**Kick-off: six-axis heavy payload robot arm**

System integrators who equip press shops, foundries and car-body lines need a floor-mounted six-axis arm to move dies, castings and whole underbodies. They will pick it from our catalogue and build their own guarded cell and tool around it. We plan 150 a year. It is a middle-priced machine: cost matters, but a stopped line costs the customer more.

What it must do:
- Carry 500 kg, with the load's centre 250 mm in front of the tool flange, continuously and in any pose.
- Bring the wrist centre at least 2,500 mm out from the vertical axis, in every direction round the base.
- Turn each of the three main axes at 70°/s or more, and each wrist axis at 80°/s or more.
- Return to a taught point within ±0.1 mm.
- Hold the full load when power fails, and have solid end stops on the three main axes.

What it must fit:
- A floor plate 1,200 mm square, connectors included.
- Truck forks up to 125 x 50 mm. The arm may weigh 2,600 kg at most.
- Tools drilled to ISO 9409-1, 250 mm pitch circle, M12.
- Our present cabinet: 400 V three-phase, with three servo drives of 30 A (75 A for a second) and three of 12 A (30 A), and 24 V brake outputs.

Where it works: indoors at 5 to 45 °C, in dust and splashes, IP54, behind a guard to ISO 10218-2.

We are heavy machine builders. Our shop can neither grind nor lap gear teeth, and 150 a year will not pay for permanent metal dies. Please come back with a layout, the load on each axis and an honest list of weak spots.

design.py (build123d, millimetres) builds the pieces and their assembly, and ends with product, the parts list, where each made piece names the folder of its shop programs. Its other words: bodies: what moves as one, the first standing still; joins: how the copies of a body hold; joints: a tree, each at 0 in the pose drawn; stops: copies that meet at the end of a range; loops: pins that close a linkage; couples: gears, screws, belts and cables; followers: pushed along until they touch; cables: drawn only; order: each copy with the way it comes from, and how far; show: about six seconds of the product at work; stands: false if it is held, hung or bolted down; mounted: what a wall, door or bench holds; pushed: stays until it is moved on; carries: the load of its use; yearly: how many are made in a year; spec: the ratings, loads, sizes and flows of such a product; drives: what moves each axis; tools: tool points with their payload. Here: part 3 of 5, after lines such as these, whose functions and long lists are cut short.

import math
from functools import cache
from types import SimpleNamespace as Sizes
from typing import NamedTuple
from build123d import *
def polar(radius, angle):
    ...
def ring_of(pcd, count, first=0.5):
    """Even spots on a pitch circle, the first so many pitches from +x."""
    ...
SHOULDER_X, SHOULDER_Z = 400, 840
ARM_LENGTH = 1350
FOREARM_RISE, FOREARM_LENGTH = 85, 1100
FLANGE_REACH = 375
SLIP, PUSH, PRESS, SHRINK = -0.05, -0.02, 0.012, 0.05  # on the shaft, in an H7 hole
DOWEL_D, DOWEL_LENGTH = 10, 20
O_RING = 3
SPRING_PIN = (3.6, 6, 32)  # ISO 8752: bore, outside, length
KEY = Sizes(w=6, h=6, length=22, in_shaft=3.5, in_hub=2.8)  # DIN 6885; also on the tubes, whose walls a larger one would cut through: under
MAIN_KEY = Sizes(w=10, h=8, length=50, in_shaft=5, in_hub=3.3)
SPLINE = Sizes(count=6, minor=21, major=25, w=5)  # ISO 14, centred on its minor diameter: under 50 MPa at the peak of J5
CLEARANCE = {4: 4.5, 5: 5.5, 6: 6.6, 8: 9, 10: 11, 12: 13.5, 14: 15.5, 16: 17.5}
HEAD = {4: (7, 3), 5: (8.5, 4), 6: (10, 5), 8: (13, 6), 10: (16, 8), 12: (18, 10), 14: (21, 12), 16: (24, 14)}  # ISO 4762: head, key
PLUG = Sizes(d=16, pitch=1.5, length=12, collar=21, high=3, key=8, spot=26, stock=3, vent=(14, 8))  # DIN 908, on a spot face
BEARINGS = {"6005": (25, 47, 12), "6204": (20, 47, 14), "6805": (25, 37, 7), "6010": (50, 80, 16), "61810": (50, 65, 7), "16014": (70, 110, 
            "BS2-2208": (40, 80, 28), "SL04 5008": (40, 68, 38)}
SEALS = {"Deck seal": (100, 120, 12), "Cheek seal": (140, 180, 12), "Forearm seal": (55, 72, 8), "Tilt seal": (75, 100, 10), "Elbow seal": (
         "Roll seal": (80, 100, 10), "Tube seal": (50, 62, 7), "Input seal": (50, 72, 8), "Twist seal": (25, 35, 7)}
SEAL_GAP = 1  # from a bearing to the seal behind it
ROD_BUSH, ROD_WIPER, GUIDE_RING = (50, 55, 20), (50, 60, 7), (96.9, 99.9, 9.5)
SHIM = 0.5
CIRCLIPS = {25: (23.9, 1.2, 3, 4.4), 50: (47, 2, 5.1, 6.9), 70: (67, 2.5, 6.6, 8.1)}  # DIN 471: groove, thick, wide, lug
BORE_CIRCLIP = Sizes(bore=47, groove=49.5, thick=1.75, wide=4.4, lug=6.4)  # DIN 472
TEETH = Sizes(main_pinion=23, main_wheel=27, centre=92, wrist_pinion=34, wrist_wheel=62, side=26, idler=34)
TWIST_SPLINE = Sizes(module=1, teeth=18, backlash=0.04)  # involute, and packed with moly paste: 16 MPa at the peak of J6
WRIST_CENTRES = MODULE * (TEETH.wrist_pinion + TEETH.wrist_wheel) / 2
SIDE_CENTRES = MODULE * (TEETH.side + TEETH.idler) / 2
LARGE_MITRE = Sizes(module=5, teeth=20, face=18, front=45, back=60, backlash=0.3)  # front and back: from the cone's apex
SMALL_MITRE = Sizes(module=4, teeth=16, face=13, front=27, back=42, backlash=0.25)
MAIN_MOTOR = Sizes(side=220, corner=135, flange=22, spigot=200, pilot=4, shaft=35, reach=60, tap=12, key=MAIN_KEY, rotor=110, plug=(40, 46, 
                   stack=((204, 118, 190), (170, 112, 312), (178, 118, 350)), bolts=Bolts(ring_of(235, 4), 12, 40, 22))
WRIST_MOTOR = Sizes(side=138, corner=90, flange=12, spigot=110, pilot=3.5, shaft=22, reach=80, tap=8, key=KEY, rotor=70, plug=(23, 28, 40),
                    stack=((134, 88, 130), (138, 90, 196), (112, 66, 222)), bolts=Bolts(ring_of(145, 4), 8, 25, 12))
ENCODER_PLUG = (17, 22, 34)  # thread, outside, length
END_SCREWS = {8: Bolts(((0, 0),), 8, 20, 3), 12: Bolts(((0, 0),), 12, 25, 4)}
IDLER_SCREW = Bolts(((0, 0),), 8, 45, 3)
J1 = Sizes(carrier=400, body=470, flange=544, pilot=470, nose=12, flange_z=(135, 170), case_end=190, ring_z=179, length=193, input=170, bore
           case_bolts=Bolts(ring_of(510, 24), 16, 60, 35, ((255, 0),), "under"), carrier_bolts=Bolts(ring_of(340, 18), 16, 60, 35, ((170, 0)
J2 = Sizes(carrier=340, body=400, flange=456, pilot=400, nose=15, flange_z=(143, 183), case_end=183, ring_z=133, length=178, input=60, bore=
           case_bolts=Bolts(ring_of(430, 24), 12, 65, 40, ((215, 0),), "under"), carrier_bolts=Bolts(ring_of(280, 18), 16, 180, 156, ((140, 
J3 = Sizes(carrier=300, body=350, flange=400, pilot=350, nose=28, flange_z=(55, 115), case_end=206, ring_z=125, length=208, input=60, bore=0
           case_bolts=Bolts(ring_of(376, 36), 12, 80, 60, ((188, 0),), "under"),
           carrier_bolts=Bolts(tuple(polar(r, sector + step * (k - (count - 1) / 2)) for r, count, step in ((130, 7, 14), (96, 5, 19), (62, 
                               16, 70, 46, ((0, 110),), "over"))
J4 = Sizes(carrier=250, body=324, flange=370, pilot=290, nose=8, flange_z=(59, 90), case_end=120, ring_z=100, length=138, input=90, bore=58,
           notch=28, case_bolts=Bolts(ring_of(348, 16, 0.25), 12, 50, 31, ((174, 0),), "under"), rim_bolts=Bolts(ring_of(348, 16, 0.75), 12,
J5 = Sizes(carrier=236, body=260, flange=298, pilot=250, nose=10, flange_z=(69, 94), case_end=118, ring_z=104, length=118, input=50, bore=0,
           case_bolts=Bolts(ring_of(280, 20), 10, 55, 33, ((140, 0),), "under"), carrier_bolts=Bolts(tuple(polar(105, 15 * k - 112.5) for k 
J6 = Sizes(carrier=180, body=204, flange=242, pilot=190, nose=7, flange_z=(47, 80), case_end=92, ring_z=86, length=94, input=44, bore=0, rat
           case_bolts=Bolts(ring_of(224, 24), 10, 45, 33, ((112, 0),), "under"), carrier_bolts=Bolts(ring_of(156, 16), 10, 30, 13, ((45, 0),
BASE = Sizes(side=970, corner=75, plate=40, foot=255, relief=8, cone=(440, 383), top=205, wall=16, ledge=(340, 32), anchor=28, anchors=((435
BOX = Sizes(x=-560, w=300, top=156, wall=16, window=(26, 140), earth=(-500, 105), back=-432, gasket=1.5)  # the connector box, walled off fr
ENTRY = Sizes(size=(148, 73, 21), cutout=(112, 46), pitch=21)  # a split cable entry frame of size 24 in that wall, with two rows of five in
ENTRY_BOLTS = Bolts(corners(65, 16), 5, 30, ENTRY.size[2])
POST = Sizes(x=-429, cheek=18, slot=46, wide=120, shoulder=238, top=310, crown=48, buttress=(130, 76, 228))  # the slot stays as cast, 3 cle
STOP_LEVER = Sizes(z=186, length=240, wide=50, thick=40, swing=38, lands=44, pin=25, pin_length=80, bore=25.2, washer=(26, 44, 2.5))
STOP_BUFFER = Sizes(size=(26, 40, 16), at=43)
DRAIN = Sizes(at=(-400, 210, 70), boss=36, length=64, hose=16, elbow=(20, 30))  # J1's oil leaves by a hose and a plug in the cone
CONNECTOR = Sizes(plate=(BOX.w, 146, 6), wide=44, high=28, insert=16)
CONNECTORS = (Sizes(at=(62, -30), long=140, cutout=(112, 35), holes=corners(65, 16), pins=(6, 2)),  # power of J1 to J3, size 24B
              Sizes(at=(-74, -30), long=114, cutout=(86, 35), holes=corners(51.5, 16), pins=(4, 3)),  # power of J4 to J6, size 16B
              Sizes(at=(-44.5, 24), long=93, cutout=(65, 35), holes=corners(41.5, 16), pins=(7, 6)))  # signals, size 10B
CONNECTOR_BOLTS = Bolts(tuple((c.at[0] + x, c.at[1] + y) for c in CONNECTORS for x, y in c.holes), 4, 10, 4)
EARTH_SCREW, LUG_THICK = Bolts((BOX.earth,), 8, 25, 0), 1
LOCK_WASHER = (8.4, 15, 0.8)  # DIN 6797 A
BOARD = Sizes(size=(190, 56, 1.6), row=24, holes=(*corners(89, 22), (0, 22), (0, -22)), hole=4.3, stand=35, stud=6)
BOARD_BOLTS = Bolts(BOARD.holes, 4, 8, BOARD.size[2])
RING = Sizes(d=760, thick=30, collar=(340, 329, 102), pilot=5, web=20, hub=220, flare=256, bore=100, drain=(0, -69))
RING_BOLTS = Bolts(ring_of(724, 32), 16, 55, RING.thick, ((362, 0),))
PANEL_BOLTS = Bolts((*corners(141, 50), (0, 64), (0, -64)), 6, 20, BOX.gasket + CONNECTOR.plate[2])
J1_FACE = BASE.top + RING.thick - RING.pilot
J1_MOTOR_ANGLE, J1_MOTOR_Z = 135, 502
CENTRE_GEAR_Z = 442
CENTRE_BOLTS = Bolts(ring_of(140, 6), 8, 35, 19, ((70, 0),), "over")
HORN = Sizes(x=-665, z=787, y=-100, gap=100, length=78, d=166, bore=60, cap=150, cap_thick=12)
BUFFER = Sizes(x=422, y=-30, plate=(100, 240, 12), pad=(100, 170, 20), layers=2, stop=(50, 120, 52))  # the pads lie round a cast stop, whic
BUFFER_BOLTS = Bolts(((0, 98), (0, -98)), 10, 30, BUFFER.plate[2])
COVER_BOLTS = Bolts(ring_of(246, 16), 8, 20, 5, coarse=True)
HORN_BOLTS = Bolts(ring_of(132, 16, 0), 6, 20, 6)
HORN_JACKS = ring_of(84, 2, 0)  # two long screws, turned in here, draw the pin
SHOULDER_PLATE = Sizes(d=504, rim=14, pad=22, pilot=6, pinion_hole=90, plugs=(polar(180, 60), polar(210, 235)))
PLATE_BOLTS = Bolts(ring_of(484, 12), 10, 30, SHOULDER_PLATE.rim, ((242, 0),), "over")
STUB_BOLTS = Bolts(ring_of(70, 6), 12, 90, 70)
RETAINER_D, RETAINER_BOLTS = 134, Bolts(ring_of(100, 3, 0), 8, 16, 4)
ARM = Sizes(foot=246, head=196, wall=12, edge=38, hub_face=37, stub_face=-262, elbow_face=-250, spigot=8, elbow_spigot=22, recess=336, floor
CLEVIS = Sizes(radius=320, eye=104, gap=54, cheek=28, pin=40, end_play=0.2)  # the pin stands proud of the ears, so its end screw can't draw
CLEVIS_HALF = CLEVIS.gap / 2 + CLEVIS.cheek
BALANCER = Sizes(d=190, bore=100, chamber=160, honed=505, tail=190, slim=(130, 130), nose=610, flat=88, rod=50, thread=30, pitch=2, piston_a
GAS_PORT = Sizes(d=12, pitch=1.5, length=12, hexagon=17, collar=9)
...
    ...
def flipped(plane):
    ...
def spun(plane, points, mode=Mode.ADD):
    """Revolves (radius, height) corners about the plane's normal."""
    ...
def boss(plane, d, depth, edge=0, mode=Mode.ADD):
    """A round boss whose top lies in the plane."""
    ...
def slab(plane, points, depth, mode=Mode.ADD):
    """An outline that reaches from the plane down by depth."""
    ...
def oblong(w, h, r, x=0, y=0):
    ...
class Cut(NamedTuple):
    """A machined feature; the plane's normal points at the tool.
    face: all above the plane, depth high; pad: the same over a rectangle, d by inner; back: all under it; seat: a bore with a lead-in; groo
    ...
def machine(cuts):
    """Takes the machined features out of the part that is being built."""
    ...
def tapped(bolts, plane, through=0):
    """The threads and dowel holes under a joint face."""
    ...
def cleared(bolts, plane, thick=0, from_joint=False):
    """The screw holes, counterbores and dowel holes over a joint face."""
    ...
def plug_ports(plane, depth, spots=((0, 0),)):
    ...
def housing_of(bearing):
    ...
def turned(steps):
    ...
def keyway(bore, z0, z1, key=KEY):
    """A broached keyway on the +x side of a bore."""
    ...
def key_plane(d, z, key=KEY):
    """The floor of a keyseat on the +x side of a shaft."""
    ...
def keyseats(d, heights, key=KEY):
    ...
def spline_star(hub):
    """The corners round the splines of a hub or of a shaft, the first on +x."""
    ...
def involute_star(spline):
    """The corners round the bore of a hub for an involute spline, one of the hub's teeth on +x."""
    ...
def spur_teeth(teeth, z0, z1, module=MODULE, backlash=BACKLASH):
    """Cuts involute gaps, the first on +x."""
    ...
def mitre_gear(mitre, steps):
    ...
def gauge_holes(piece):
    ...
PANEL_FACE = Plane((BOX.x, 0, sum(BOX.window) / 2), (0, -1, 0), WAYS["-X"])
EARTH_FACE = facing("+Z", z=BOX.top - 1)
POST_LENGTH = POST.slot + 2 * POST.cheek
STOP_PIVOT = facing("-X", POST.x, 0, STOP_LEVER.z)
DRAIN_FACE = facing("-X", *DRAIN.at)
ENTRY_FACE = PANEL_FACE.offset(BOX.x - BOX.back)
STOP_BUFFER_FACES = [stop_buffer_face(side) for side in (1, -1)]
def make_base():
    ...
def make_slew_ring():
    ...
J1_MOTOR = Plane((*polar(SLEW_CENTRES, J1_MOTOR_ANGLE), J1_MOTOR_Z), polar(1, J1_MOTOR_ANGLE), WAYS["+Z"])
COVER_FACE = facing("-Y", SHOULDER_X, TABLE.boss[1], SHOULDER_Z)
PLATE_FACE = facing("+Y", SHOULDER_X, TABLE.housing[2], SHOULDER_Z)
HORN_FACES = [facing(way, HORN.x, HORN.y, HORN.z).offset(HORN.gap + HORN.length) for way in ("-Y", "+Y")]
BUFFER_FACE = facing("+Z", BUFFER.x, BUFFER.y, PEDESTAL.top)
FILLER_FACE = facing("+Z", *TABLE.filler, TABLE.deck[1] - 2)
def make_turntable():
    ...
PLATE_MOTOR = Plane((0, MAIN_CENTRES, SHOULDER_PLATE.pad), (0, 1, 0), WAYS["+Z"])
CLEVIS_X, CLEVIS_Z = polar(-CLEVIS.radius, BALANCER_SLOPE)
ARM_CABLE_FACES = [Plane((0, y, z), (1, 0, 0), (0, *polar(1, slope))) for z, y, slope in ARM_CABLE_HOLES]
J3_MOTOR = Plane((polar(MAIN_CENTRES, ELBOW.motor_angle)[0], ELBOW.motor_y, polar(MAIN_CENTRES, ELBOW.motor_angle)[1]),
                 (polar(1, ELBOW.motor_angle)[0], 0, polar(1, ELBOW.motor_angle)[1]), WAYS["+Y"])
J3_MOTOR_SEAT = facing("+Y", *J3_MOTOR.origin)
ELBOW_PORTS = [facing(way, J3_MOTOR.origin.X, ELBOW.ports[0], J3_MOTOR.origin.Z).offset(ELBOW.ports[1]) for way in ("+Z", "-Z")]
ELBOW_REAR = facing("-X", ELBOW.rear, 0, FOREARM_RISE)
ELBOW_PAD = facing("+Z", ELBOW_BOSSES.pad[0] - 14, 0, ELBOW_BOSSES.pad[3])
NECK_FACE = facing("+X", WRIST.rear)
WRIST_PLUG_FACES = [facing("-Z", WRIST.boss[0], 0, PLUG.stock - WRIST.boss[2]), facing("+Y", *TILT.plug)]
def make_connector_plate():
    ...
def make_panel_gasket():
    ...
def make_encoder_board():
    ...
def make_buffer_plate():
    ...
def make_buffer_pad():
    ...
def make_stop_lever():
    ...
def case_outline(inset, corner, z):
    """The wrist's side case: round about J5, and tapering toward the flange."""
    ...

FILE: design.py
def gear_case_cuts():
    floor, second = facing("+Z", z=CASE.floor), facing("+Z", 2 * SIDE_CENTRES, 0, CASE.floor)
    idler, wide = facing("+Z", SIDE_CENTRES, 0, CASE.floor), BEARINGS["16014"][2]
    thick, pin = CASE.floor + WRIST.near - CROSS_BOLTS.grip, IDLER_PIN.outside[0][1] + 0.5
    spigot, seal, lip = SEALS["Tilt seal"]
    return [Cut("seat", floor, housing_of("16014"), wide + 3), Cut("seat", floor.offset(-wide - 3), seal, lip), Cut("drill", floor.offset(-wide - 3 - lip), seal - 8, CASE.floor - CASE.back - wide - 3 - lip),
            Cut("seat", second, spigot, thick),
            *cleared(CASE_BOLTS._replace(grip=CASE_BOLTS.grip - CROSS_BOLTS.grip), second.offset(-thick), thick),
            Cut("seat", idler, 20, pin), Cut("tap", idler.offset(-pin), 8, CASE.floor - CASE.back - pin, through=True), *tapped(SIDE_BOLTS, facing("+Z", z=CASE.top))]


CASE_LEAN = math.degrees(math.atan2(CASE.half, CASE.end) + math.acos(CASE.r / math.hypot(CASE.end, CASE.half)))
CASE_PORTS = [Plane(Vector(polar(CASE.r, side * CASE_LEAN)) + Vector(*polar(CASE.plugs[0], side * (CASE_LEAN - 90)), CASE.plugs[1]), WAYS["+Z"], polar(1, side * CASE_LEAN)) for side in (1, -1)]


def gear_case_ports():
    return [plug_ports(face, CASE.wall + 2) for face in CASE_PORTS]


def make_gear_case():
    with BuildPart() as case:
        extrude(case_outline(0, CASE.corner, CASE.back), CASE.top - CASE.back)
        boss(facing("+Z", 2 * SIDE_CENTRES, 0, CASE.back), CROSS_CARTRIDGE.outside[2][0], CASE.back + WRIST.near - CROSS_BOLTS.grip)
        extrude(case_outline(CASE.wall, CASE.inner_corner, CASE.floor), CASE.top - CASE.floor, mode=Mode.SUBTRACT)
        machine(gear_case_cuts() + gear_case_ports())
    return case.part


def side_cover_cuts():
    return cleared(SIDE_BOLTS, Plane.XY)


def make_side_cover():
    with BuildPart() as cover:
        extrude(case_outline(0, CASE.corner, 0), CASE.rim)
        extrude(case_outline(CASE.wall, CASE.inner_corner, 0), CASE.panel)
        chamfer(cover.edges().group_by(Axis.Z)[-1], CASE.bevel)
        machine(side_cover_cuts())
    return cover.part


BALANCER_SPAN = math.hypot(SHOULDER_X - HORN.x, SHOULDER_Z - HORN.z) - CLEVIS.radius
EYE_REACH = BALANCER_SPAN - BALANCER.piston_at - PISTON_ROD.outside[-3][1]


def rod_eye_outline():
    d, _, wide = BALANCER.eye
    x, y = polar(d / 2, math.degrees(math.atan2(wide / 2, EYE_REACH) + math.acos(d / 2 / math.hypot(EYE_REACH, wide / 2))))
    with BuildSketch() as eye:
        with BuildLine():
            ThreePointArc((x, y), (-d / 2, 0), (x, -y))
            FilletPolyline((x, -y), (EYE_REACH, -wide / 2), (EYE_REACH, wide / 2), (x, y), radius=3)
        make_face()
    return eye.sketch


def rod_eye_cuts():
    thick, (_, d, wide) = BALANCER.eye[1], BEARINGS["SL04 5008"]
    shoulder = (thick - wide) / 2
    return [Cut("seat", facing("+Z", z=thick), housing_of("SL04 5008"), thick - shoulder), Cut("drill", facing("+Z", z=shoulder), d - 6, shoulder),
            Cut("tap", facing("+X", EYE_REACH, 0, thick / 2), BALANCER.thread, 39, pitch=BALANCER.pitch)]


def make_rod_eye():
    with BuildPart() as eye:
        extrude(rod_eye_outline(), BALANCER.eye[1])
        machine(rod_eye_cuts())
    return eye.part


# ======== Turned pieces
def length_of(steps):
    return steps.outside[-1][1]


def end_thread(plane, d):
    return Cut("tap", plane, d, END_SCREWS[d].length - END_SCREWS[d].grip + 3)


def plain_turned(steps, cuts=()):
    with BuildPart() as piece:
        turned(steps)
        machine(cuts)
    return piece.part


def make_cable_tube():
    return plain_turned(CABLE_TUBE)


def stub_shaft_cuts():
    return [*cleared(STUB_BOLTS, facing("+Z", z=-1), length_of(STUB_SHAFT) + 1), *tapped(RETAINER_BOLTS, facing("+Z", z=length_of(STUB_SHAFT)))]


def make_stub_shaft():
    return plain_turned(STUB_SHAFT, stub_shaft_cuts())


def make_bearing_retainer():
    with BuildPart() as retainer:
        with BuildSketch():
            Circle(RETAINER_D / 2)
            with Locations(*RETAINER_BOLTS.spots):
                Circle(CLEARANCE[RETAINER_BOLTS.d] / 2, mode=Mode.SUBTRACT)
        extrude(amount=RETAINER_BOLTS.grip)
    return retainer.part


def cheek_cover_cuts():
    pilot, top = CHEEK_COVER.outside[0][1], length_of(CHEEK_COVER)
    return [*cleared(COVER_BOLTS, facing("+Z", z=pilot), top - pilot), Cut("tap", facing("+Z", z=top), 10, top - CHEEK_COVER.inside[0][1], through=True)]


def make_cheek_cover():
    return plain_turned(CHEEK_COVER, cheek_cover_cuts())


def horn_pin_cuts():
    top = facing("+Z", z=length_of(HORN_PIN))
    return [*cleared(HORN_BOLTS, top.offset(-HORN.cap_thick), HORN.cap_thick), Cut("tap", top, HORN_BOLTS.d, HORN.cap_thick, HORN_JACKS, through=True)]


def make_horn_pin():
    return plain_turned(HORN_PIN, horn_pin_cuts())


def barrel_cuts():
    cuts = [*tapped(BARREL_BOLTS, facing("+Z", z=length_of(BARREL))), *tapped(TAIL_BOLTS, facing("-Z"))]
    for way in ("+X", "-X"):
        flat = facing(way, z=BALANCER.tail).offset(BALANCER.flat)
        _, d, wide = BEARINGS["BS2-2208"]
        cuts += [Cut("pad", flat, d + 16, 8, inner=d), Cut("seat", flat, housing_of("BS2-2208"), wide), Cut("sink", flat.offset(-wide), d - 12, 1)]  # blind: the gas lies behind
    return cuts


def make_barrel():
    return plain_turned(BARREL, barrel_cuts())


def barrel_head_cuts():
    flange = BARREL_HEAD.outside[3][1]
    return [*cleared(BARREL_BOLTS, facing("+Z", z=flange - BARREL_BOLTS.grip)),
            Cut("tap", facing("+Z", z=flange), GAS_PORT.d, flange, tuple(spot for spot, _, _ in GAS_FITTINGS.values()), through=True, pitch=GAS_PORT.pitch)]


def make_barrel_head():
    return plain_turned(BARREL_HEAD, barrel_head_cuts())


def barrel_cap_blank():
    with BuildSketch() as blank:
        Circle(BALANCER.slim[0] / 2)
        with Locations(*TAIL_BOLTS.spots):
            Circle(CLEARANCE[TAIL_BOLTS.d] / 2, mode=Mode.SUBTRACT)
    return blank.sketch


def barrel_cap_cuts():
    """The room behind the piston breathes through a filter."""
    return [Cut("tap", facing("+Z", z=TAIL_BOLTS.grip), GAS_PORT.d, TAIL_BOLTS.grip, through=True, pitch=GAS_PORT.pitch)]

def make_barrel_cap():
    with BuildPart() as cap:
        extrude(barrel_cap_blank(), TAIL_BOLTS.grip)
        machine(barrel_cap_cuts())
    return cap.part


def piston_cuts():
    """Two threads take the wrench that tightens it and the rod against the eye, through the open tail, and a puller."""
    return [Cut("tap", facing("-Z"), 8, 12, ring_of(62, 2, 0))]


def make_piston():
    return plain_turned(PISTON, piston_cuts())


def make_piston_rod():
    return plain_turned(PISTON_ROD)


def clevis_pin_cuts():
    return [end_thread(facing("-Z"), 12)]


def make_clevis_pin():
    return plain_turned(CLEVIS_PIN, clevis_pin_cuts())


def make_roll_tube():
    with BuildPart() as tube:
        turned(ROLL_TUBE)
        keyseats(*KEYSEATS["Roll tube"])
    return tube.part


def make_tilt_tube():
    with BuildPart() as tube:
        turned(TILT_TUBE)
        keyseats(*KEYSEATS["Tilt tube"])
    return tube.part


TWIST_PINS = (TWIST_SHAFT.outside[0][1] - TWIST_PIN_AT, TWIST_SHAFT.outside[-2][1] + TWIST_PIN_AT)


def pin_holes(*heights):
    across = TWIST_COUPLING.outside[0][0]
    return [Cut("drill", facing("+Y", y=across / 2, z=z), SPRING_PIN[1], across) for z in heights]


def make_twist_shaft():
    return plain_turned(TWIST_SHAFT, pin_holes(*TWIST_PINS))


def keyed_sleeve(steps, cuts=()):
    with BuildPart() as sleeve:
        turned(steps)
        keyway(steps.inside[0][0], 0, length_of(steps))
        machine(cuts)
    return sleeve.part


COUPLING_FACES = [Plane((*polar(TILT_COUPLING.outside[0][0] / 2, angle), COUPLING_SCREWS.z), z_dir=polar(1, angle)) for angle in COUPLING_SCREWS.angles]


def tilt_coupling_cuts():
    return [Cut("tap", face, COUPLING_SCREWS.d, COUPLING_SCREWS.length + 1, through=True) for face in COUPLING_FACES]


def make_tilt_coupling():
    return keyed_sleeve(TILT_COUPLING, tilt_coupling_cuts())


def twist_coupling_cuts():
    return pin_holes(length_of(TWIST_COUPLING) - TWIST_PIN_AT)


def make_twist_coupling():
    return keyed_sleeve(TWIST_COUPLING, twist_coupling_cuts())


def make_spline_coupling():
    with BuildPart() as coupling:
        turned(SPLINE_COUPLING)
        slab(Plane.XY.offset(SPLINE_COUPLING.inside[0][1]), involute_star(TWIST_SPLINE), SPLINE_COUPLING.inside[0][1], Mode.SUBTRACT)
        machine(twist_coupling_cuts())
    return coupling.part


def input_cartridge_cuts():
    return cleared(INPUT_BOLTS._replace(grip=INPUT_BOLTS.grip - SHIM), facing("+Z", z=INPUT_CARTRIDGE.outside[1][1]))


def make_input_cartridge():
    return plain_turned(INPUT_CARTRIDGE, input_cartridge_cuts())


def cross_cartridge_cuts():
    return cleared(CROSS_BOLTS, facing("+Z", z=CROSS_CARTRIDGE.outside[1][1]))


def make_cross_cartridge():
    return plain_turned(CROSS_CARTRIDGE, cross_cartridge_cuts())


def make_spacer():
    return plain_turned(SPACER)


def make_idler_pin():
    return plain_turned(IDLER_PIN)


def reducer_cover_cuts():
    top = length_of(REDUCER_COVER)
    return [*cleared(J5.case_bolts._replace(grip=REDUCER_COVER.outside[0][1], dowels=()), Plane.XY, from_joint=True), plug_ports(facing("+Z", z=top), top - REDUCER_COVER.inside[-1][1])]


def make_reducer_cover():
    return plain_turned(REDUCER_COVER, reducer_cover_cuts())


def tool_flange_cuts():
    face, (inner, outer, deep) = facing("+Z", z=FLANGE.thick), FLANGE.groove
    pin, *holes = ring_of(FLANGE.pcd, FLANGE.holes, 0)
    return [Cut("groove", face, outer, deep, inner=inner), Cut("seat", face, *FLANGE.centring), *cleared(J6.carrier_bolts, facing("+Z", z=FLANGE.pilot)),
            Cut("tap", face, FLANGE.tap, FLANGE.thick, tuple(holes), through=True), Cut("ream", face, FLANGE.tap, 14, (pin,))]


def make_tool_flange():
    return plain_turned(TOOL_FLANGE, tool_flange_cuts() + gauge_holes("Tool flange"))


# ======== Gears
def rim_of(steps):
    """Where the widest step, which takes the teeth, begins and ends."""
    k = steps.outside.index(max(steps.outside))
    return steps.outside[k - 1][1] if k else 0, steps.outside[k][1]


def spur_gear(steps, teeth, key=None, cuts=()):
    with BuildPart() as gear:
        turned(steps)
        if key:
            keyway(steps.inside[0][0], 0, length_of(steps), key)
        machine(cuts)
        spur_teeth(teeth, *rim_of(steps))
    return gear.part


def centre_gear_cuts():
    pilot = CENTRE_GEAR.inside[0][1]
    return cleared(CENTRE_BOLTS, facing("+Z", z=pilot), length_of(CENTRE_GEAR) - pilot)


def make_centre_gear():
    return spur_gear(CENTRE_GEAR, TEETH.centre, cuts=centre_gear_cuts())


def make_main_pinion():
    return spur_gear(MAIN_PINION, TEETH.main_pinion, MAIN_KEY)


def make_main_wheel():
    return spur_gear(MAIN_WHEEL, TEETH.main_wheel, MAIN_KEY)


def make_elbow_shaft():
    with BuildPart() as shaft:
        turned(ELBOW_SHAFT)
        keyseats(*ELBOW_KEYSEAT)
        spur_teeth(TEETH.main_wheel, *rim_of(ELBOW_SHAFT))
    return shaft.part


def make_wrist_pinion():
    return spur_gear(WRIST_PINION, TEETH.wrist_pinion, KEY)


def make_roll_wheel():
    return spur_gear(ROLL_WHEEL, TEETH.wrist_wheel, KEY)


def make_tilt_wheel():
    return spur_gear(TILT_WHEEL, TEETH.wrist_wheel, KEY)


def make_side_gear():
    return spur_gear(SIDE_GEAR, TEETH.side, KEY)


def make_idler():
    return spur_gear(IDLER, TEETH.idler)


def bevel_shaft(mitre, steps, name, cuts=()):
    with BuildPart() as shaft:
        mitre_gear(mitre, steps)
        keyseats(*KEYSEATS[name])
        machine(cuts)
    return shaft.part


def bevel_wheel(mitre, steps):
    with BuildPart() as wheel:
        mitre_gear(mitre, steps)
        slab(Plane.XY.offset(length_of(steps)), spline_star(hub=True), length_of(steps) - mitre.front, Mode.SUBTRACT)
    return wheel.part


def make_tilt_bevel_shaft():
    return bevel_shaft(LARGE_MITRE, TILT_BEVEL_SHAFT, "Tilt bevel shaft")


def make_twist_bevel_shaft():
    with BuildPart() as shaft:
        mitre_gear(SMALL_MITRE, TWIST_BEVEL_SHAFT)
        spur_teeth(TWIST_SPLINE.teeth, TWIST_BEVEL_SHAFT.outside[-2][1], length_of(TWIST_BEVEL_SHAFT), TWIST_SPLINE.module, TWIST_SPLINE.backlash)
    return shaft.part


def cross_shaft_cuts():
    return [end_thread(facing("+Z", z=length_of(CROSS_SHAFT)), 8)]


def make_cross_shaft():
    return bevel_shaft(SMALL_MITRE, CROSS_SHAFT, "Cross shaft", cross_shaft_cuts())


def make_tilt_bevel():
    return bevel_wheel(LARGE_MITRE, TILT_BEVEL)


def make_twist_bevel():
    return bevel_wheel(SMALL_MITRE, TWIST_BEVEL)


# ======== Bought pieces
PLAY = 0.04  # between the parts of a unit
LUG_MOUTH = facing("+X", 22, 0, 3.4)
HOSE_MOUTHS = [facing(way, z=DRAIN.elbow[0]).offset(DRAIN.elbow[1]) for way in ("-X", "+Z")]


def hex_socket(top, across, depth):
    with BuildSketch(Plane.XY.offset(top)) as socket:
        RegularPolygon(across / 2, 6, major_radius=False)
    extrude(socket.sketch, -depth, mode=Mode.SUBTRACT)


@cache
def make_screw(d, length):
    head, key = HEAD[d]
    with BuildPart() as screw:
        spun(Plane.XY, ((0, -length), (d / 2, -length), (d / 2, 0), (head / 2, 0), (head / 2, 0.9 * d), (head / 2 - 0.1 * d, d), (0, d)))
        hex_socket(d, key, 0.55 * d)
    return screw.part


def make_grub_screw(d, length):
    with BuildPart() as screw:
        boss(Plane.XY, d, length)
        hex_socket(0, d / 2, 0.6 * length)
    return screw.part


@cache
def make_dowel(d=DOWEL_D, length=DOWEL_LENGTH):
    with BuildPart() as dowel:
        Cylinder(d / 2, length, align=ON_FLOOR)
        chamfer(dowel.edges().filter_by(GeomType.CIRCLE), 1)
    return dowel.part


def make_stop_pin():
    with BuildPart() as pin:
        add(make_dowel(STOP_LEVER.pin + SHRINK, STOP_LEVER.pin_length))
        machine([Cut("tap", facing("+Z", z=STOP_LEVER.pin_length), 8, 10)])
    return pin.part


def make_key(size=KEY):
    with BuildPart() as key:
        with BuildSketch():
            SlotOverall(size.length, size.w)
        extrude(amount=size.h)
    return key.part


@cache
def make_sleeve(bore, d, length):
    """A washer, a wrapped bush, a spring pin or a shim."""
    with BuildPart() as sleeve:
        spun(Plane.XY, ((bore / 2, 0), (d / 2, 0), (d / 2, length), (bore / 2, length)))
    return sleeve.part


def make_guide_ring():
    bore, d, wide = GUIDE_RING
    with BuildPart() as ring:
        with BuildSketch():
            Circle(d / 2)
            Circle(bore / 2, mode=Mode.SUBTRACT)
            Rectangle(d, 3, align=(Align.MIN, Align.CENTER), mode=Mode.SUBTRACT)
        extrude(amount=wide)
    return ring.part


def make_buffer_block(long, wide, thick):
    with BuildPart() as buffer:
        slab(Plane.XY, oblong(long, wide, 3), thick)
    return buffer.part


def make_circlip(shaft):
    groove, thick, wide, lug = CIRCLIPS[shaft]
    with BuildPart() as ring:
        with BuildSketch():
            with Locations((0, 0.2 * wide)):
                Circle(groove / 2 + 0.8 * wide)
            Rectangle(3 * lug, groove, align=(Align.CENTER, Align.MAX))
            Circle(groove / 2 + lug, mode=Mode.INTERSECT)
            Circle(groove / 2, mode=Mode.SUBTRACT)
            Rectangle(lug, groove, align=(Align.CENTER, Align.MAX), mode=Mode.SUBTRACT)
            with Locations([(side * lug, -math.sqrt((groove / 2 + lug / 2) ** 2 - lug**2)) for side in (1, -1)]):
                Circle(lug / 5, mode=Mode.SUBTRACT)
        extrude(amount=thick)
    return ring.part


def make_bore_circlip():
    r, wide, lug = BORE_CIRCLIP.groove / 2, BORE_CIRCLIP.wide, BORE_CIRCLIP.lug
    with BuildPart() as ring:
        with BuildSketch():
            Circle(r)
            with Locations((0, -0.2 * wide)):
                Circle(r - 0.8 * wide, mode=Mode.SUBTRACT)
            with PolarLocations(r - 0.55 * lug, 2, 252, 72):
                Circle(lug / 2)
                Circle(lug / 5, mode=Mode.SUBTRACT)
            Rectangle(1.2 * lug, r, align=(Align.CENTER, Align.MAX), mode=Mode.SUBTRACT)
        extrude(amount=BORE_CIRCLIP.thick)
    return ring.part


def make_lip_seal(shaft, d, wide, oversize=0):
    r, rim = shaft / 2, (d + oversize) / 2
    with BuildPart() as seal:
        spun(Plane.XY, ((rim, 0), (rim, wide), (rim - 2.5, wide), (rim - 2.5, 0.28 * wide), (r + 0.3 * wide, 0.28 * wide), (r + 0.3 * wide, 0.95 * wide),
                        (r, 0.8 * wide), (r, 0.65 * wide), (r + 0.2 * wide, 0.28 * wide), (r + 0.2 * wide, 0)))
    return seal.part


def make_cup_seal(bore, d, high):
    r, rim, lip = bore / 2, d / 2, 0.04 * (d - bore)
    with BuildPart() as seal:
        spun(Plane.XY, ((r, 0), (rim, 0), (rim + lip, high / 4), (rim + lip, high), (rim - 1.5, high), ((r + rim) / 2, high / 2), (r + 1.5, high), (r - lip, high), (r - lip, high / 4)))
    return seal.part


def make_o_ring(bore):
    with BuildPart() as ring:
        Torus((bore + O_RING) / 2, O_RING / 2)
    return ring.part


def race_line(name, play):
    """The parting between a bearing's inner ring and its balls."""
    bore, d, wide = BEARINGS[name]
    r, deep = bore / 2 + 0.16 * (d - bore) + play, 0.04 * (d - bore)
    return [(r, 0.5), (r, 0.25 * wide), (r - deep, 0.4 * wide), (r - deep, 0.6 * wide), (r, 0.75 * wide), (r, wide - 0.5)]


@cache
def make_inner_ring(name):
    (bore, _, wide), race = BEARINGS[name], race_line(name, 0)
    with BuildPart() as ring:
        spun(Plane.XY, ((bore / 2, 0), (race[0][0], 0), *race[1:-1], (race[0][0], wide), (bore / 2, wide)))
    return ring.part


@cache
def make_outer_ring(name):
    bore, d, wide = BEARINGS[name]
    land = d / 2 - 0.12 * (d - bore)
    with BuildPart() as ring:
        spun(Plane.XY, ((d / 2, 0), (land, 0), (land, 0.5), *race_line(name, PLAY), (land, wide - 0.5), (land, wide), (d / 2, wide)))
    return ring.part


def make_grease_plug():
    with BuildPart() as plug:
        spun(Plane.XY, ((0, -PLUG.length), (PLUG.d / 2, -PLUG.length), (PLUG.d / 2, 0), (PLUG.collar / 2, 0), (PLUG.collar / 2, PLUG.high), (0, PLUG.high)))
        hex_socket(PLUG.high, PLUG.key, 7.5)
    return plug.part


def make_vent_plug():
    d, high = PLUG.vent
    with BuildPart() as plug:
        spun(Plane.XY, ((0, -PLUG.length), (PLUG.d / 2, -PLUG.length), (PLUG.d / 2, 0), (PLUG.collar / 2, 0), (PLUG.collar / 2, PLUG.high), (0, PLUG.high)))
        with BuildSketch():
            RegularPolygon(d / 2, 6, major_radius=False)
        extrude(amount=high)
    return plug.part


def make_gas_fitting(d, high, stud=GAS_PORT.length):
    """A valve, gauge, switch, burst disc or filter on a hexagon and a stud."""
    with BuildPart() as fitting:
        with BuildSketch():
            RegularPolygon(GAS_PORT.hexagon / 2, 6, major_radius=False)
        extrude(amount=GAS_PORT.collar)
        boss(Plane.XY, GAS_PORT.d, stud)
        boss(facing("+Z", z=high), d, high - GAS_PORT.collar, 2)
    return fitting.part


def make_hose_fitting(mouth):
    with BuildPart() as fitting:
        with BuildSketch():
            RegularPolygon(11, 6, major_radius=False)
        extrude(amount=DRAIN.elbow[0] + 10)
        boss(Plane.XY, PLUG.d, PLUG.length)
        boss(mouth, DRAIN.hose, DRAIN.elbow[1])
        boss(facing("+Z", z=DRAIN.elbow[0] + 6), 11, DRAIN.elbow[0] + 6 + PLUG.length, mode=Mode.SUBTRACT)
        boss(mouth, 10, DRAIN.elbow[1], mode=Mode.SUBTRACT)
    return fitting.part


def make_nut(d, across, high):
    with BuildPart() as nut:
        with BuildSketch():
            RegularPolygon(across / 2, 6, major_radius=False)
            Circle(d / 2, mode=Mode.SUBTRACT)
        extrude(amount=high)
    return nut.part


def make_earth_lug():
    with BuildPart() as lug:
        with BuildSketch():
            Circle(7)
            Rectangle(16, 5, align=(Align.MIN, Align.CENTER))
            Circle(4.2, mode=Mode.SUBTRACT)
        extrude(amount=LUG_THICK)
        boss(LUG_MOUTH, 6.4, 9)
    return lug.part


def make_lock_washer(bore, d, thick):
    with BuildPart() as washer:
        with BuildSketch():
            Circle(d / 2)
            Circle(bore / 2, mode=Mode.SUBTRACT)
            with PolarLocations(d / 2, 10):
                Rectangle(3, 1.6, mode=Mode.SUBTRACT)
        extrude(amount=thick)
    return washer.part


def make_grommet():
    r, seat, rim = GROMMET.bore / 2, CABLE_TUBE.inside[0][0] / 2, GROMMET.rim / 2
    with BuildPart() as grommet:
        spun(Plane.XY, ((r, -GROMMET.deep, 2), (seat, -GROMMET.deep), (seat, 0), (rim, 0), (rim, GROMMET.thick, 2), (r, GROMMET.thick, 6)))
    return grommet.part


def make_cable_entry():
    holes = [*zip(ENTRY_SPOTS.power, POWER_D.values()), *((spot, ENCODER_D) for spot in ENTRY_SPOTS.encoders), (ENTRY_SPOTS.switch, SWITCH_D)]
    with BuildPart() as entry:
        slab(facing("+Z", z=ENTRY.size[2]), oblong(*ENTRY.size[:2], 6), ENTRY.size[2])
        for spot, d in holes:
            with Locations(Vector(spot) * ENTRY.pitch):
                Hole(d / 2)
        machine(cleared(ENTRY_BOLTS, Plane.XY))
    return entry.part


def make_harness_clamp():
    with BuildPart() as clamp:
        with BuildSketch():
            RegularPolygon(8.5, 6, major_radius=False)
        extrude(amount=CLAMP.high - CLAMP.bore / 2 - 1)
        boss(Plane.XY, CLAMP.stud, CLAMP.length)
        spun(facing("+X", z=CLAMP.high), oblong((CLAMP.d - CLAMP.bore) / 2, CLAMP.wide, 1.5, (CLAMP.d + CLAMP.bore) / 4))
    return clamp.part


def make_standoff():
    with BuildPart() as standoff:
        with BuildSketch():
            RegularPolygon(3.5, 6, major_radius=False)
        extrude(amount=BOARD.stand)
        boss(Plane.XY, 4, BOARD.stud)
        boss(facing("+Z", z=BOARD.stand), 4, 9, mode=Mode.SUBTRACT)
    return standoff.part


def make_bulkhead_connector(size):
    long, wide, high, (columns, rows) = size.long, CONNECTOR.wide, CONNECTOR.high, size.pins
    with BuildPart() as connector:
        slab(facing("+Z", z=CONNECTOR_BOLTS.grip), oblong(long, wide, 4), CONNECTOR_BOLTS.grip)
        slab(facing("+Z", z=high), oblong(long - 20, wide - 2, 5), high)
        slab(Plane.XY, oblong(size.cutout[0] - 1, size.cutout[1] - 1, 3), CONNECTOR.insert)
        slab(facing("+Z", z=high), oblong(*size.cutout, 2), 10, Mode.SUBTRACT)
        with Locations((0, 0, high - 10)), GridLocations((size.cutout[0] - 10) / columns, 28 / rows, columns, rows):
            Hole(1.5, 10)
        machine(cleared(CONNECTOR_BOLTS._replace(spots=size.holes), Plane.XY))
    return connector.part


def motor_sockets(motor):
    """Where the power plug and the encoder plug seat."""
    (_, _, stator), (brake, _, middle), (encoder, _, end) = motor.stack
    return facing("+Y", 0, brake / 2 + 6, stator + 30), facing("+Y", 0, encoder / 2 + 6, (middle + end) / 2)


def make_motor_plug(thread, d, length):
    with BuildPart() as plug:
        spun(Plane.XY, ((thread / 2, 0), (d / 2, 0), (d / 2, length - 10), (d / 2 - 4, length), (0, length), (0, 11), (thread / 2, 11)))
    return plug.part


def rotor_line(motor, play):
    """Front journal, magnets, rear journal, brake disc and encoder hub."""
    journal, core, (stator, brake, _) = motor.shaft / 2 + 3 + play, motor.rotor / 2 + 20 * play, (z for _, _, z in motor.stack)
    return [(journal, -motor.pilot), (journal, 30 - play), (core, 30 - play), (core, stator - 24 + play), (journal, stator - 24 + play), (journal, stator + 20 - 10 * play),
            (core, stator + 20 - 10 * play), (core, stator + 28 + 10 * play), (journal, stator + 28 + 10 * play), (journal, brake + 20 * play), (0, brake + 20 * play)]


def make_motor_case(motor):
    with BuildPart() as case:
        start = 0
        for side, corner, end in ((motor.side, motor.corner, motor.flange), *motor.stack):
            with BuildSketch(Plane.XY.offset(start)):
                Rectangle(side, side)
                Rectangle(2 * corner - 4, 2 * corner - 4, rotation=45, mode=Mode.INTERSECT)
                if start:
                    with PolarLocations(math.hypot(*motor.bolts.spots[0]) + 20, 4, 45):  # room for the screws
                        SlotCenterToCenter(40, HEAD[motor.bolts.d][0] + 6, mode=Mode.SUBTRACT)
                if start and end < motor.stack[-1][2]:
                    with PolarLocations(side / 2, 4), GridLocations(0, side / 7, 1, 3):
                        Rectangle(6, 6, mode=Mode.SUBTRACT)
            extrude(amount=end - start)
            start = end
        boss(Plane.XY, motor.spigot + SLIP, motor.pilot - 0.5)
        for socket, (thread, d, _) in zip(motor_sockets(motor), (motor.plug, ENCODER_PLUG)):
            spun(socket, ((0, 10), (thread / 2, 10), (thread / 2, 0), (d / 2, 0), (d / 2, -10), (0, -10)))
        spun(Plane.XY, ((0, -motor.pilot), *rotor_line(motor, PLAY)), Mode.SUBTRACT)
        machine(cleared(motor.bolts, Plane.XY))
    return case.part


def shaft_key(d, z0, z1, key):
    """The key that a bought shaft comes with."""
    with BuildSketch(key_plane(d, (z0 + z1) / 2, key)) as seat:
        SlotOverall(z1 - z0, key.w)
    extrude(seat.sketch, key.h)


def make_motor_rotor(motor):
    with BuildPart() as rotor:
        spun(Plane.XY, ((0, -motor.reach), (motor.shaft / 2 - 1, -motor.reach), (motor.shaft / 2, 1 - motor.reach), (motor.shaft / 2, -motor.pilot), *rotor_line(motor, 0)))
        shaft_key(motor.shaft, 3 - motor.reach, -motor.pilot - 4, motor.key)
        machine([end_thread(facing("-Z", z=-motor.reach), motor.tap)])
    return rotor.part


def carrier_line(unit, play):
    """The carrier's outside: two main bearings, with the cycloid discs between them."""
    r, z0, z1 = unit.carrier / 2 + SLIP + play, unit.nose + 20 - play, unit.case_end - 24 + play
    return [(r, 0), (r, z0), (r + 6, z0), (r + 6, z1), (r, z1), (r, unit.length + 200 * play)]


def case_plane(unit):
    """The joint face of a reducer's flange."""
    return facing("+Z", z=unit.flange_z[0]) if unit in (J2, J5) else facing("-Z", z=unit.flange_z[1])


def make_reducer_case(unit):
    with BuildPart() as case:
        body, flange, pilot, (z0, z1) = unit.body / 2 + SLIP, unit.flange / 2, unit.pilot / 2 + SLIP, unit.flange_z
        tail = [(pilot, z1), (pilot, unit.case_end - 1), (pilot - 1, unit.case_end)] if unit.case_end > z1 else []
        spun(Plane.XY, ((0, unit.nose), (body - 1, unit.nose), (body, unit.nose + 1), (body, z0), (flange - 1, z0), (flange, z0 + 1), (flange, z1 - 1), (flange - 1, z1), *tail, (0, unit.case_end)))
        if unit is J4:  # a castellated rim, with every second screw sunk in a notch
            top, high = case_plane(unit).offset(unit.rim_bolts.grip), unit.rim_bolts.grip - unit.case_bolts.grip
            boss(top, unit.flange, high + 1)
            with BuildSketch(top) as notches, PolarLocations(flange, len(unit.case_bolts.spots), 90 / len(unit.case_bolts.spots)):
                RectangleRounded(unit.flange - unit.body - 2, unit.notch, 8)
            extrude(notches.sketch, -high, mode=Mode.SUBTRACT)
            machine(cleared(unit.rim_bolts, case_plane(unit)))
        line = carrier_line(unit, PLAY)
        spun(Plane.XY, ((0, 0), *line, (0, line[-1][1])), Mode.SUBTRACT)
        machine([Cut("groove", facing("+Z", z=unit.ring_z + 2), unit.pilot + 1, 4, inner=unit.pilot - 5), *cleared(unit.case_bolts._replace(grip=z1 - z0), case_plane(unit))])
    return case.part


def carrier_cuts(unit):
    return cleared(unit.carrier_bolts, Plane.XY, unit.length) if unit is J2 else tapped(unit.carrier_bolts, facing("-Z"))


def sun_line(unit, play):
    """The input's journals and sun gear inside the carrier."""
    r, middle = unit.input / 2 + play, unit.length / 2
    return [(r, 2 - 50 * play), (r, middle - play), (r + 6, middle - play), (r + 6, middle + 16 + play), (r, middle + 16 + play), (r, unit.length)]


def make_reducer_carrier(unit):
    with BuildPart() as carrier:
        spun(Plane.XY, (*carrier_line(unit, 0), *sun_line(unit, PLAY)[::-1]))
        machine(carrier_cuts(unit))
    return carrier.part


def input_cuts(unit):
    if unit is J1:
        return tapped(CENTRE_BOLTS, facing("+Z", z=unit.stub[-1][1]))
    if unit is J5:
        return [end_thread(facing("-Z", z=unit.stub[-1][1]), 8)]
    return [end_thread(facing("+Z", z=unit.stub[-1][1]), 12 if unit is J2 else 8)] if unit in (J2, J6) else []


def make_reducer_input(unit):
    with BuildPart() as shaft:
        line = sun_line(unit, 0)
        spun(Plane.XY, ((0, line[0][1]), *line, (0, unit.length)))
        start = line[0][1] if unit is J5 else unit.length
        for d, end in unit.stub:
            low, high = sorted((start, end))
            boss(facing("+Z", z=high), d, high - low)
            if d == SPLINE.minor:
                slab(Plane.XY.offset(high), spline_star(hub=False), high - low)
            elif d == MAIN_WHEEL.inside[0][0]:
                shaft_key(d, low + 1, high - 1, MAIN_KEY)
            start = end
        if unit.bore:
            boss(facing("+Z", z=start), unit.bore, start, mode=Mode.SUBTRACT)
        if unit in (J3, J4):  # a keyed socket takes the elbow shaft or the roll tube
            d, deep, key = unit.socket
            boss(facing("+Z", z=start), d, deep, mode=Mode.SUBTRACT)
            mouth, lead = unit.mouth if unit is J4 else (d, 0)
            keyway(d, start - deep, start - lead, key)
            if lead:  # a plain mouth for the tube's O-ring
                boss(facing("+Z", z=start), mouth, lead, mode=Mode.SUBTRACT)
        machine(input_cuts(unit))
    return shaft.part


# ======== Where the pieces go
def turn(degrees):
    return Rot(0, 0, degrees)


def up(z):
    return Pos(0, 0, z)


OVER = Rot(180, 0, 0)
AT_SHOULDER = Pos(SHOULDER_X, 0, SHOULDER_Z)
AT_ELBOW = AT_SHOULDER * up(ARM_LENGTH)
AT_WRIST = AT_ELBOW * Pos(FOREARM_LENGTH, 0, FOREARM_RISE)
FOREARM = AT_ELBOW * facing("+X", z=FOREARM_RISE).location  # z runs along the forearm from J3
BEHIND_WRIST, BESIDE_WRIST = (AT_WRIST * facing(way).location for way in ("-X", "-Y"))
CROSS = [BESIDE_WRIST * Pos(x, 0) for x in (0, 2 * SIDE_CENTRES)]
AT_IDLER = BESIDE_WRIST * Pos(SIDE_CENTRES, 0, CASE.floor)
AT_BALANCER = Plane((HORN.x, HORN.y, HORN.z), WAYS["+Y"], (-CLEVIS_X, 0, -CLEVIS_Z)).location
AT_HEAD = AT_BALANCER * up(BALANCER.nose - BARREL_HEAD.outside[2][1])
AT_CLEVIS = AT_SHOULDER * facing("-Y", CLEVIS_X, HORN.y, CLEVIS_Z).location
AT_STUB = AT_SHOULDER * facing("-Y", y=ARM.stub_face + STUB_SHAFT.outside[0][1]).location
AT_PANEL = PANEL_FACE.location * up(BOX.gasket)
AT_DRAINS = [up(BASE.top) * OVER * Pos(*RING.drain), DRAIN_FACE.location * OVER * up(DRAIN.length)]
AT_GAS = {name: AT_HEAD * Pos(*spot, BARREL_HEAD.outside[3][1]) for name, (spot, _, _) in GAS_FITTINGS.items()}
AT_EARTH = Pos(*BOX.earth, BOX.window[1]) * OVER * turn(90)
AT_RETAINER = AT_STUB * up(STUB_SHAFT.outside[1][1] + BEARINGS["6024"][2])
AT_BOARD = AT_PANEL * Pos(0, BOARD.row) * OVER * up(BOARD.stand)
AT_FLANGE = AT_WRIST * facing("+X", FLANGE_REACH - FLANGE.thick).location
AT_MOTOR_PLATE = AT_ELBOW * ELBOW_REAR.location
AT_CONNECTORS = [AT_PANEL * Pos(*connector.at, CONNECTOR.plate[2]) for connector in CONNECTORS]
AT_CLAMPS = [place * Plane(spot, along, WAYS[way]).location for place, spot, along, way in (
    (up(BASE.top), CLAMP_SPOTS.ring, (2, -1, 0), "-Z"), (up(0), CLAMP_SPOTS.table, (0, 0, 1), "-Y"), (AT_SHOULDER, CLAMP_SPOTS.arm[0], (1, 0, -1), "+Y"),
    (AT_SHOULDER, CLAMP_SPOTS.arm[1], (-1, 0, -2), "+Y"), (AT_ELBOW, CLAMP_SPOTS.elbow, (0, 1, 0), "-Z"), (up(0), CLAMP_SPOTS.deck, (0, 1, 0), "+Z"))]

UNITS = {"J1": J1, "J2": J2, "J3": J3, "J4": J4, "J5": J5, "J6": J6}

REDUCER = {"J1": up(J1_FACE), "J2": AT_SHOULDER * facing("+Y", y=ARM.hub_face).location, "J3": AT_ELBOW * facing("+Y", y=ARM.elbow_face).location,
           "J4": FOREARM * up(J4_FACE) * OVER, "J5": AT_WRIST * facing("+Y", y=WRIST.far).location, "J6": AT_FLANGE * up(FLANGE.pilot) * OVER}
MOTOR = {"J1": J1_MOTOR.location * turn(180), "J2": PLATE_FACE.location * PLATE_MOTOR.location, "J3": AT_ELBOW * J3_MOTOR_SEAT.location * turn(90),
         **{axis: AT_MOTOR_PLATE * Pos(k * WRIST_CENTRES, 0, ELBOW.plate[2]) for axis, k in (("J4", -1), ("J5", 1), ("J6", 0))}}
# Rotors and inputs are turned so that a tooth meets a gap
ROTOR = {"J1": J1_MOTOR.location, "J2": MOTOR["J2"], "J3": AT_ELBOW * J3_MOTOR.location, "J4": MOTOR["J4"] * turn(180 / TEETH.wrist_pinion),
         "J5": MOTOR["J5"] * turn(180 / TEETH.wrist_pinion), "J6": MOTOR["J6"] * turn(180 / SMALL_MITRE.teeth)}
INPUT = {axis: REDUCER[axis] * turn(angle) for axis, angle in
         (("J1", J1_MOTOR_ANGLE), ("J2", 90), ("J3", -ELBOW.motor_angle), ("J4", 0), ("J5", 180 / LARGE_MITRE.teeth), ("J6", 180 / SMALL_MITRE.teeth))}
MAIN_AXES, WRIST_AXES = ("J1", "J2", "J3"), ("J4", "J5", "J6")
SOCKETS = {axis: [MOTOR[axis] * socket.location for socket in motor_sockets(MAIN_MOTOR if axis in MAIN_AXES else WRIST_MOTOR)] for axis in UNITS}

AT_ELBOW_SHAFT = INPUT["J3"] * up(J3.length - ELBOW_SHAFT.outside[0][1])
AT_ELBOW_KEY = AT_ELBOW_SHAFT * key_plane(ELBOW_KEYSEAT[0], *ELBOW_KEYSEAT[1], MAIN_KEY).location
ROLL_BEARING_X = ELBOW.bulkhead[0] - 10
AT_TWIST, COUPLING_LENGTH = ROTOR["J6"] * OVER * up(WRIST_MOTOR.reach + 2), length_of(TWIST_COUPLING)
SHAFTS = {"Roll tube": [FOREARM * up(ROLL_BEARING_X - ROLL_TUBE.outside[2][1])], "Tilt tube": [FOREARM * up(ELBOW.rear - TILT_TUBE.outside[1][1])],
          "Tilt bevel shaft": [BEHIND_WRIST], "Cross shaft": CROSS}
AT_TILT_COUPLING = SHAFTS["Tilt tube"][0] * up(TILT_TUBE.outside[-2][1])
TILT_CLIP_Z, TWIST_CLIP_Z = TILT_BEVEL_SHAFT.outside[4][1] - CIRCLIPS[50][1], TWIST_BEVEL_SHAFT.outside[4][1] - CIRCLIPS[25][1]
KEYS = [(f"{name}-{k + 1}", place * key_plane(KEYSEATS[name][0], z).location) for name, places in SHAFTS.items() for k, place in enumerate(places) for z in KEYSEATS[name][1]]

# name: size, and for each copy its place, the shaft in it and the housing round it
BEARING_SEATS = {
    "Cheek bearing": ("6024", [(AT_STUB * up(STUB_SHAFT.outside[1][1]), "Stub shaft-1", "Turntable-1")]),
    "Elbow bearing": ("6005", [(AT_ELBOW_SHAFT * up(ELBOW_SHAFT.outside[-2][1]), "Elbow shaft-1", "Elbow housing-1")]),
    "Roll bearing": ("16014", [(FOREARM * up(ROLL_BEARING_X), "Roll tube-1", "Elbow housing-1")]),
    "Tube bearing": ("61810", [(SHAFTS["Tilt tube"][0] * up(TILT_TUBE.outside[0][1]), "Tilt tube-1", "Motor plate-1")]),
    "Steady bearing": ("6805", [(AT_TWIST * up(TWIST_SHAFT.outside[k][1]), "Twist shaft-1", "Tilt tube-1") for k in (1, 3)]),
    "Input bearing": ("6010", [(BEHIND_WRIST * up(LARGE_MOUNT + z), "Tilt bevel shaft-1", "Input cartridge-1") for z in (0, INPUT_CARTRIDGE.inside[-2][1])]),
    "Twist bearing": ("6805", [(BEHIND_WRIST * up(z), "Twist bevel shaft-1", "Tilt bevel shaft-1") for z in (LARGE_MITRE.front, TILT_BEVEL_SHAFT.inside[-2][1])]),
    "Cross bearing": ("6005", [(place * up(SMALL_MOUNT + z), f"Cross shaft-{k + 1}", f"Cross cartridge-{k + 1}")
                               for k, place in enumerate(CROSS) for z in (0, CROSS_CARTRIDGE.inside[1][1])]),
    "Tilt bearing": ("16014", [(CROSS[0] * up(SMALL_MOUNT + CROSS_CARTRIDGE.outside[3][1]), "Cross cartridge-1", "Gear case-1")]),
    "Idler bearing": ("6204", [(AT_IDLER * up(5), "Idler pin-1", "Idler-1")]),
    "Trunnion bearing": ("BS2-2208", [(face.location * up(BALANCER.flat - HORN.gap - HORN.length) * OVER, f"Horn pin-{k + 1}", "Barrel-1") for k, face in enumerate(HORN_FACES)]),
    "Eye bearing": ("SL04 5008", [(AT_CLEVIS * up(-BEARINGS["SL04 5008"][2] / 2), "Clevis pin-1", "Rod eye-1")]),
}
SMALL_SHIMS = [*(place * up(SMALL_MOUNT - SHIM) for place in (*CROSS, BEHIND_WRIST)), INPUT["J5"] * up(J5.stub[0][1] - SHIM), INPUT["J6"] * up(J6.stub[0][1]),
               BEHIND_WRIST * up(TWIST_CLIP_Z - SHIM)]
SIDE_GEAR_Z = SMALL_MOUNT + length_of(CROSS_CARTRIDGE)
LARGE_ENDS = [*(ROTOR[axis] * OVER * up(MAIN_MOTOR.reach + 0.5) for axis in MAIN_AXES), INPUT["J2"] * up(J2.stub[-1][1] + 0.5), AT_CLEVIS * OVER * up(CLEVIS_SHANK - CLEVIS_HALF)]
SMALL_ENDS = [*(ROTOR[axis] * OVER * up(WRIST_MOTOR.reach + 0.5) for axis in ("J4", "J5")), INPUT["J5"] * up(J5.stub[-1][1] - 0.5) * OVER, INPUT["J6"] * up(J6.stub[-1][1] + 0.5),
              *(place * up(SIDE_GEAR_Z + length_of(SIDE_GEAR)) for place in CROSS)]
IDLER_END = AT_IDLER * up(5 + BEARINGS["6204"][2])
# The plug on the elbow's pad opens the dry room between the sealed J3 and J4 reducers, to look for leaks
PLUGS = [DRAIN_FACE.location, *(PLATE_FACE.location * Pos(x, -y, SHOULDER_PLATE.rim) for x, y in SHOULDER_PLATE.plugs),
         AT_ELBOW * ELBOW_PAD.location, BESIDE_WRIST * CASE_PORTS[0].location, FILLER_FACE.location, AT_MOTOR_PLATE * Pos(*ELBOW.plugs[1], ELBOW.plate[2]),
         BESIDE_WRIST * CASE_PORTS[1].location, AT_WRIST * WRIST_PLUG_FACES[0].location, *(AT_ELBOW * face.location for face in ELBOW_PORTS)]
# The fillers of the wrist drive's three rooms
VENTS = [AT_MOTOR_PLATE * Pos(*ELBOW.plugs[0], ELBOW.plate[2]), REDUCER["J5"] * up(J5.flange_z[1] + length_of(REDUCER_COVER)), AT_WRIST * WRIST_PLUG_FACES[1].location]

# name: pattern, and the joint faces on which it stands
SCREWS = {
    "Ring screw": (RING_BOLTS, [up(BASE.top)]),
    "Panel screw": (PANEL_BOLTS, [PANEL_FACE.location]),
    "Entry screw": (ENTRY_BOLTS, [ENTRY_FACE.location]),
    "Connector screw": (CONNECTOR_BOLTS, [AT_PANEL * up(CONNECTOR.plate[2])]),
    "Earth screw": (EARTH_SCREW, [EARTH_FACE.location]),
    "Board screw": (BOARD_BOLTS, [AT_BOARD]),
    "Centre gear screw": (CENTRE_BOLTS, [INPUT["J1"] * up(J1.stub[-1][1])]),
    "Buffer screw": (BUFFER_BOLTS, [BUFFER_FACE.location]),
    "Shoulder plate screw": (PLATE_BOLTS, [PLATE_FACE.location]),
    "Stub screw": (STUB_BOLTS, [AT_STUB * up(-1)]),
    "Retainer screw": (RETAINER_BOLTS, [AT_RETAINER]),
    "Cheek cover screw": (COVER_BOLTS, [COVER_FACE.location]),
    "Horn screw": (HORN_BOLTS, [face.location for face in HORN_FACES]),
    "Barrel head screw": (BARREL_BOLTS, [AT_BALANCER * up(BALANCER.nose)]),
    "Barrel cap screw": (TAIL_BOLTS, [AT_BALANCER * OVER * up(BALANCER.tail)]),
    "Motor plate screw": (MOTOR_PLATE_BOLTS, [AT_MOTOR_PLATE]),
    "Main motor screw": (MAIN_MOTOR.bolts, [MOTOR[axis] for axis in MAIN_AXES]),
    "Wrist motor screw": (WRIST_MOTOR.bolts, [MOTOR[axis] for axis in WRIST_AXES]),
    "Root screw": (ROOT_BOLTS, [FOREARM * up(ROOT.x + ROOT.thick)]),
    "Neck screw": (NECK_BOLTS, [AT_WRIST * NECK_FACE.location]),
    "Input cartridge screw": (INPUT_BOLTS, [BEHIND_WRIST * up(WRIST.pilot - WRIST.rear)]),
    "Cross cartridge screw": (CROSS_BOLTS, [CROSS[0] * up(-WRIST.near)]),
    "Gear case screw": (CASE_BOLTS, [CROSS[1] * up(-WRIST.near)]),
    "Side cover screw": (SIDE_BOLTS, [BESIDE_WRIST * up(CASE.top)]),
    "Large end screw": (END_SCREWS[12], LARGE_ENDS),
    "Small end screw": (END_SCREWS[8], SMALL_ENDS),
    "Idler screw": (IDLER_SCREW, [IDLER_END]),
    "J4 rim screw": (J4.rim_bolts, [REDUCER["J4"] * case_plane(J4).location]),
    **{f"{axis} case screw": (unit.case_bolts, [REDUCER[axis] * case_plane(unit).location]) for axis, unit in UNITS.items()},
    **{f"{axis} carrier screw": (unit.carrier_bolts, [REDUCER[axis] if unit is J2 else REDUCER[axis] * OVER]) for axis, unit in UNITS.items()},
}
DOWELS = [(name, faces[0] * Pos(*spot, -DOWEL_LENGTH / 2)) for name, (bolts, faces) in SCREWS.items() for spot in bolts.dowels]


def behind(bearing, seal):
    """From a bearing's place to that of the seal on its dry side, whose lip faces it."""
    return up(BEARINGS[bearing][2] + SEAL_GAP + SEALS[seal][2]) * OVER


def each(piece, places):
    return [place * piece for place in places]


def screws(name):
    bolts, faces = SCREWS[name]
    return each(make_screw(bolts.d, bolts.length), [face * Pos(*spot, bolts.grip) for face in faces for spot in bolts.spots])


def rings(name, make):
    size, seats = BEARING_SEATS[name]
    return each(make(size), [place for place, _, _ in seats])


if __name__ == "__main__":
    assembly = Compound(children=[
        make_base(),  # Base-1
        ENTRY_FACE.location * make_cable_entry(),  # Cable entry-1
        PANEL_FACE.location * make_panel_gasket(),  # Panel gasket-1
        AT_PANEL * make_connector_plate(),  # Connector plate-1
        AT_CONNECTORS[0] * make_bulkhead_connector(CONNECTORS[0]),  # Power connector-1
        AT_CONNECTORS[1] * make_bulkhead_connector(CONNECTORS[1]),  # Wrist power connector-1
        AT_CONNECTORS[2] * make_bulkhead_connector(CONNECTORS[2]),  # Signal connector-1
        *each(make_standoff(), [AT_BOARD * Pos(*spot, -BOARD.stand) for spot in BOARD.holes]),  # Standoff
        AT_BOARD * make_encoder_board(),  # Encoder board-1
        STOP_PIVOT.location * turn(STOP_LEVER.swing) * up(-STOP_LEVER.thick / 2) * make_stop_lever(),  # Stop lever-1
        STOP_PIVOT.location * up(POST_LENGTH / 2 - STOP_LEVER.pin_length) * make_stop_pin(),  # Stop pin-1
        *each(make_sleeve(*STOP_LEVER.washer), [face.location * up(-POST.slot / 2) for face in (STOP_PIVOT, flipped(STOP_PIVOT))]),  # Stop washer
        *each(make_buffer_block(*STOP_BUFFER.size), [face.location for face in STOP_BUFFER_FACES]),  # Stop buffer
        AT_DRAINS[0] * make_hose_fitting(HOSE_MOUTHS[0]),  # Drain elbow-1
        AT_DRAINS[1] * make_hose_fitting(HOSE_MOUTHS[1]),  # Drain nipple-1
        AT_EARTH * make_earth_lug(),  # Earth lug-1
        AT_EARTH * up(LUG_THICK) * make_lock_washer(*LOCK_WASHER),  # Earth lock washer-1
        AT_EARTH * up(LUG_THICK + LOCK_WASHER[2]) * make_nut(EARTH_SCREW.d, 13, 6.8),  # Earth nut-1
        up(BASE.top) * make_slew_ring(),  # Slew ring-1
        up(BASE.top) * make_cable_tube(),  # Cable tube-1
        *each(make_grommet(), [up(BASE.top) * OVER, up(BASE.top + length_of(CABLE_TUBE)), *(AT_SHOULDER * face.location for face in ARM_CABLE_FACES)]),  # Grommet
        up(J1_MOTOR_Z) * OVER * make_lip_seal(*SEALS["Deck seal"]),  # Deck seal-1
        INPUT["J1"] * up(CENTRE_GEAR_Z - J1_FACE) * make_centre_gear(),  # Centre gear-1
        make_turntable(),  # Turntable-1
        BUFFER_FACE.location * make_buffer_plate(),  # Buffer plate-1
        *each(make_buffer_pad(), [BUFFER_FACE.location * up(BUFFER.plate[2] + k * BUFFER.pad[2]) for k in range(BUFFER.layers)]),  # Buffer pad
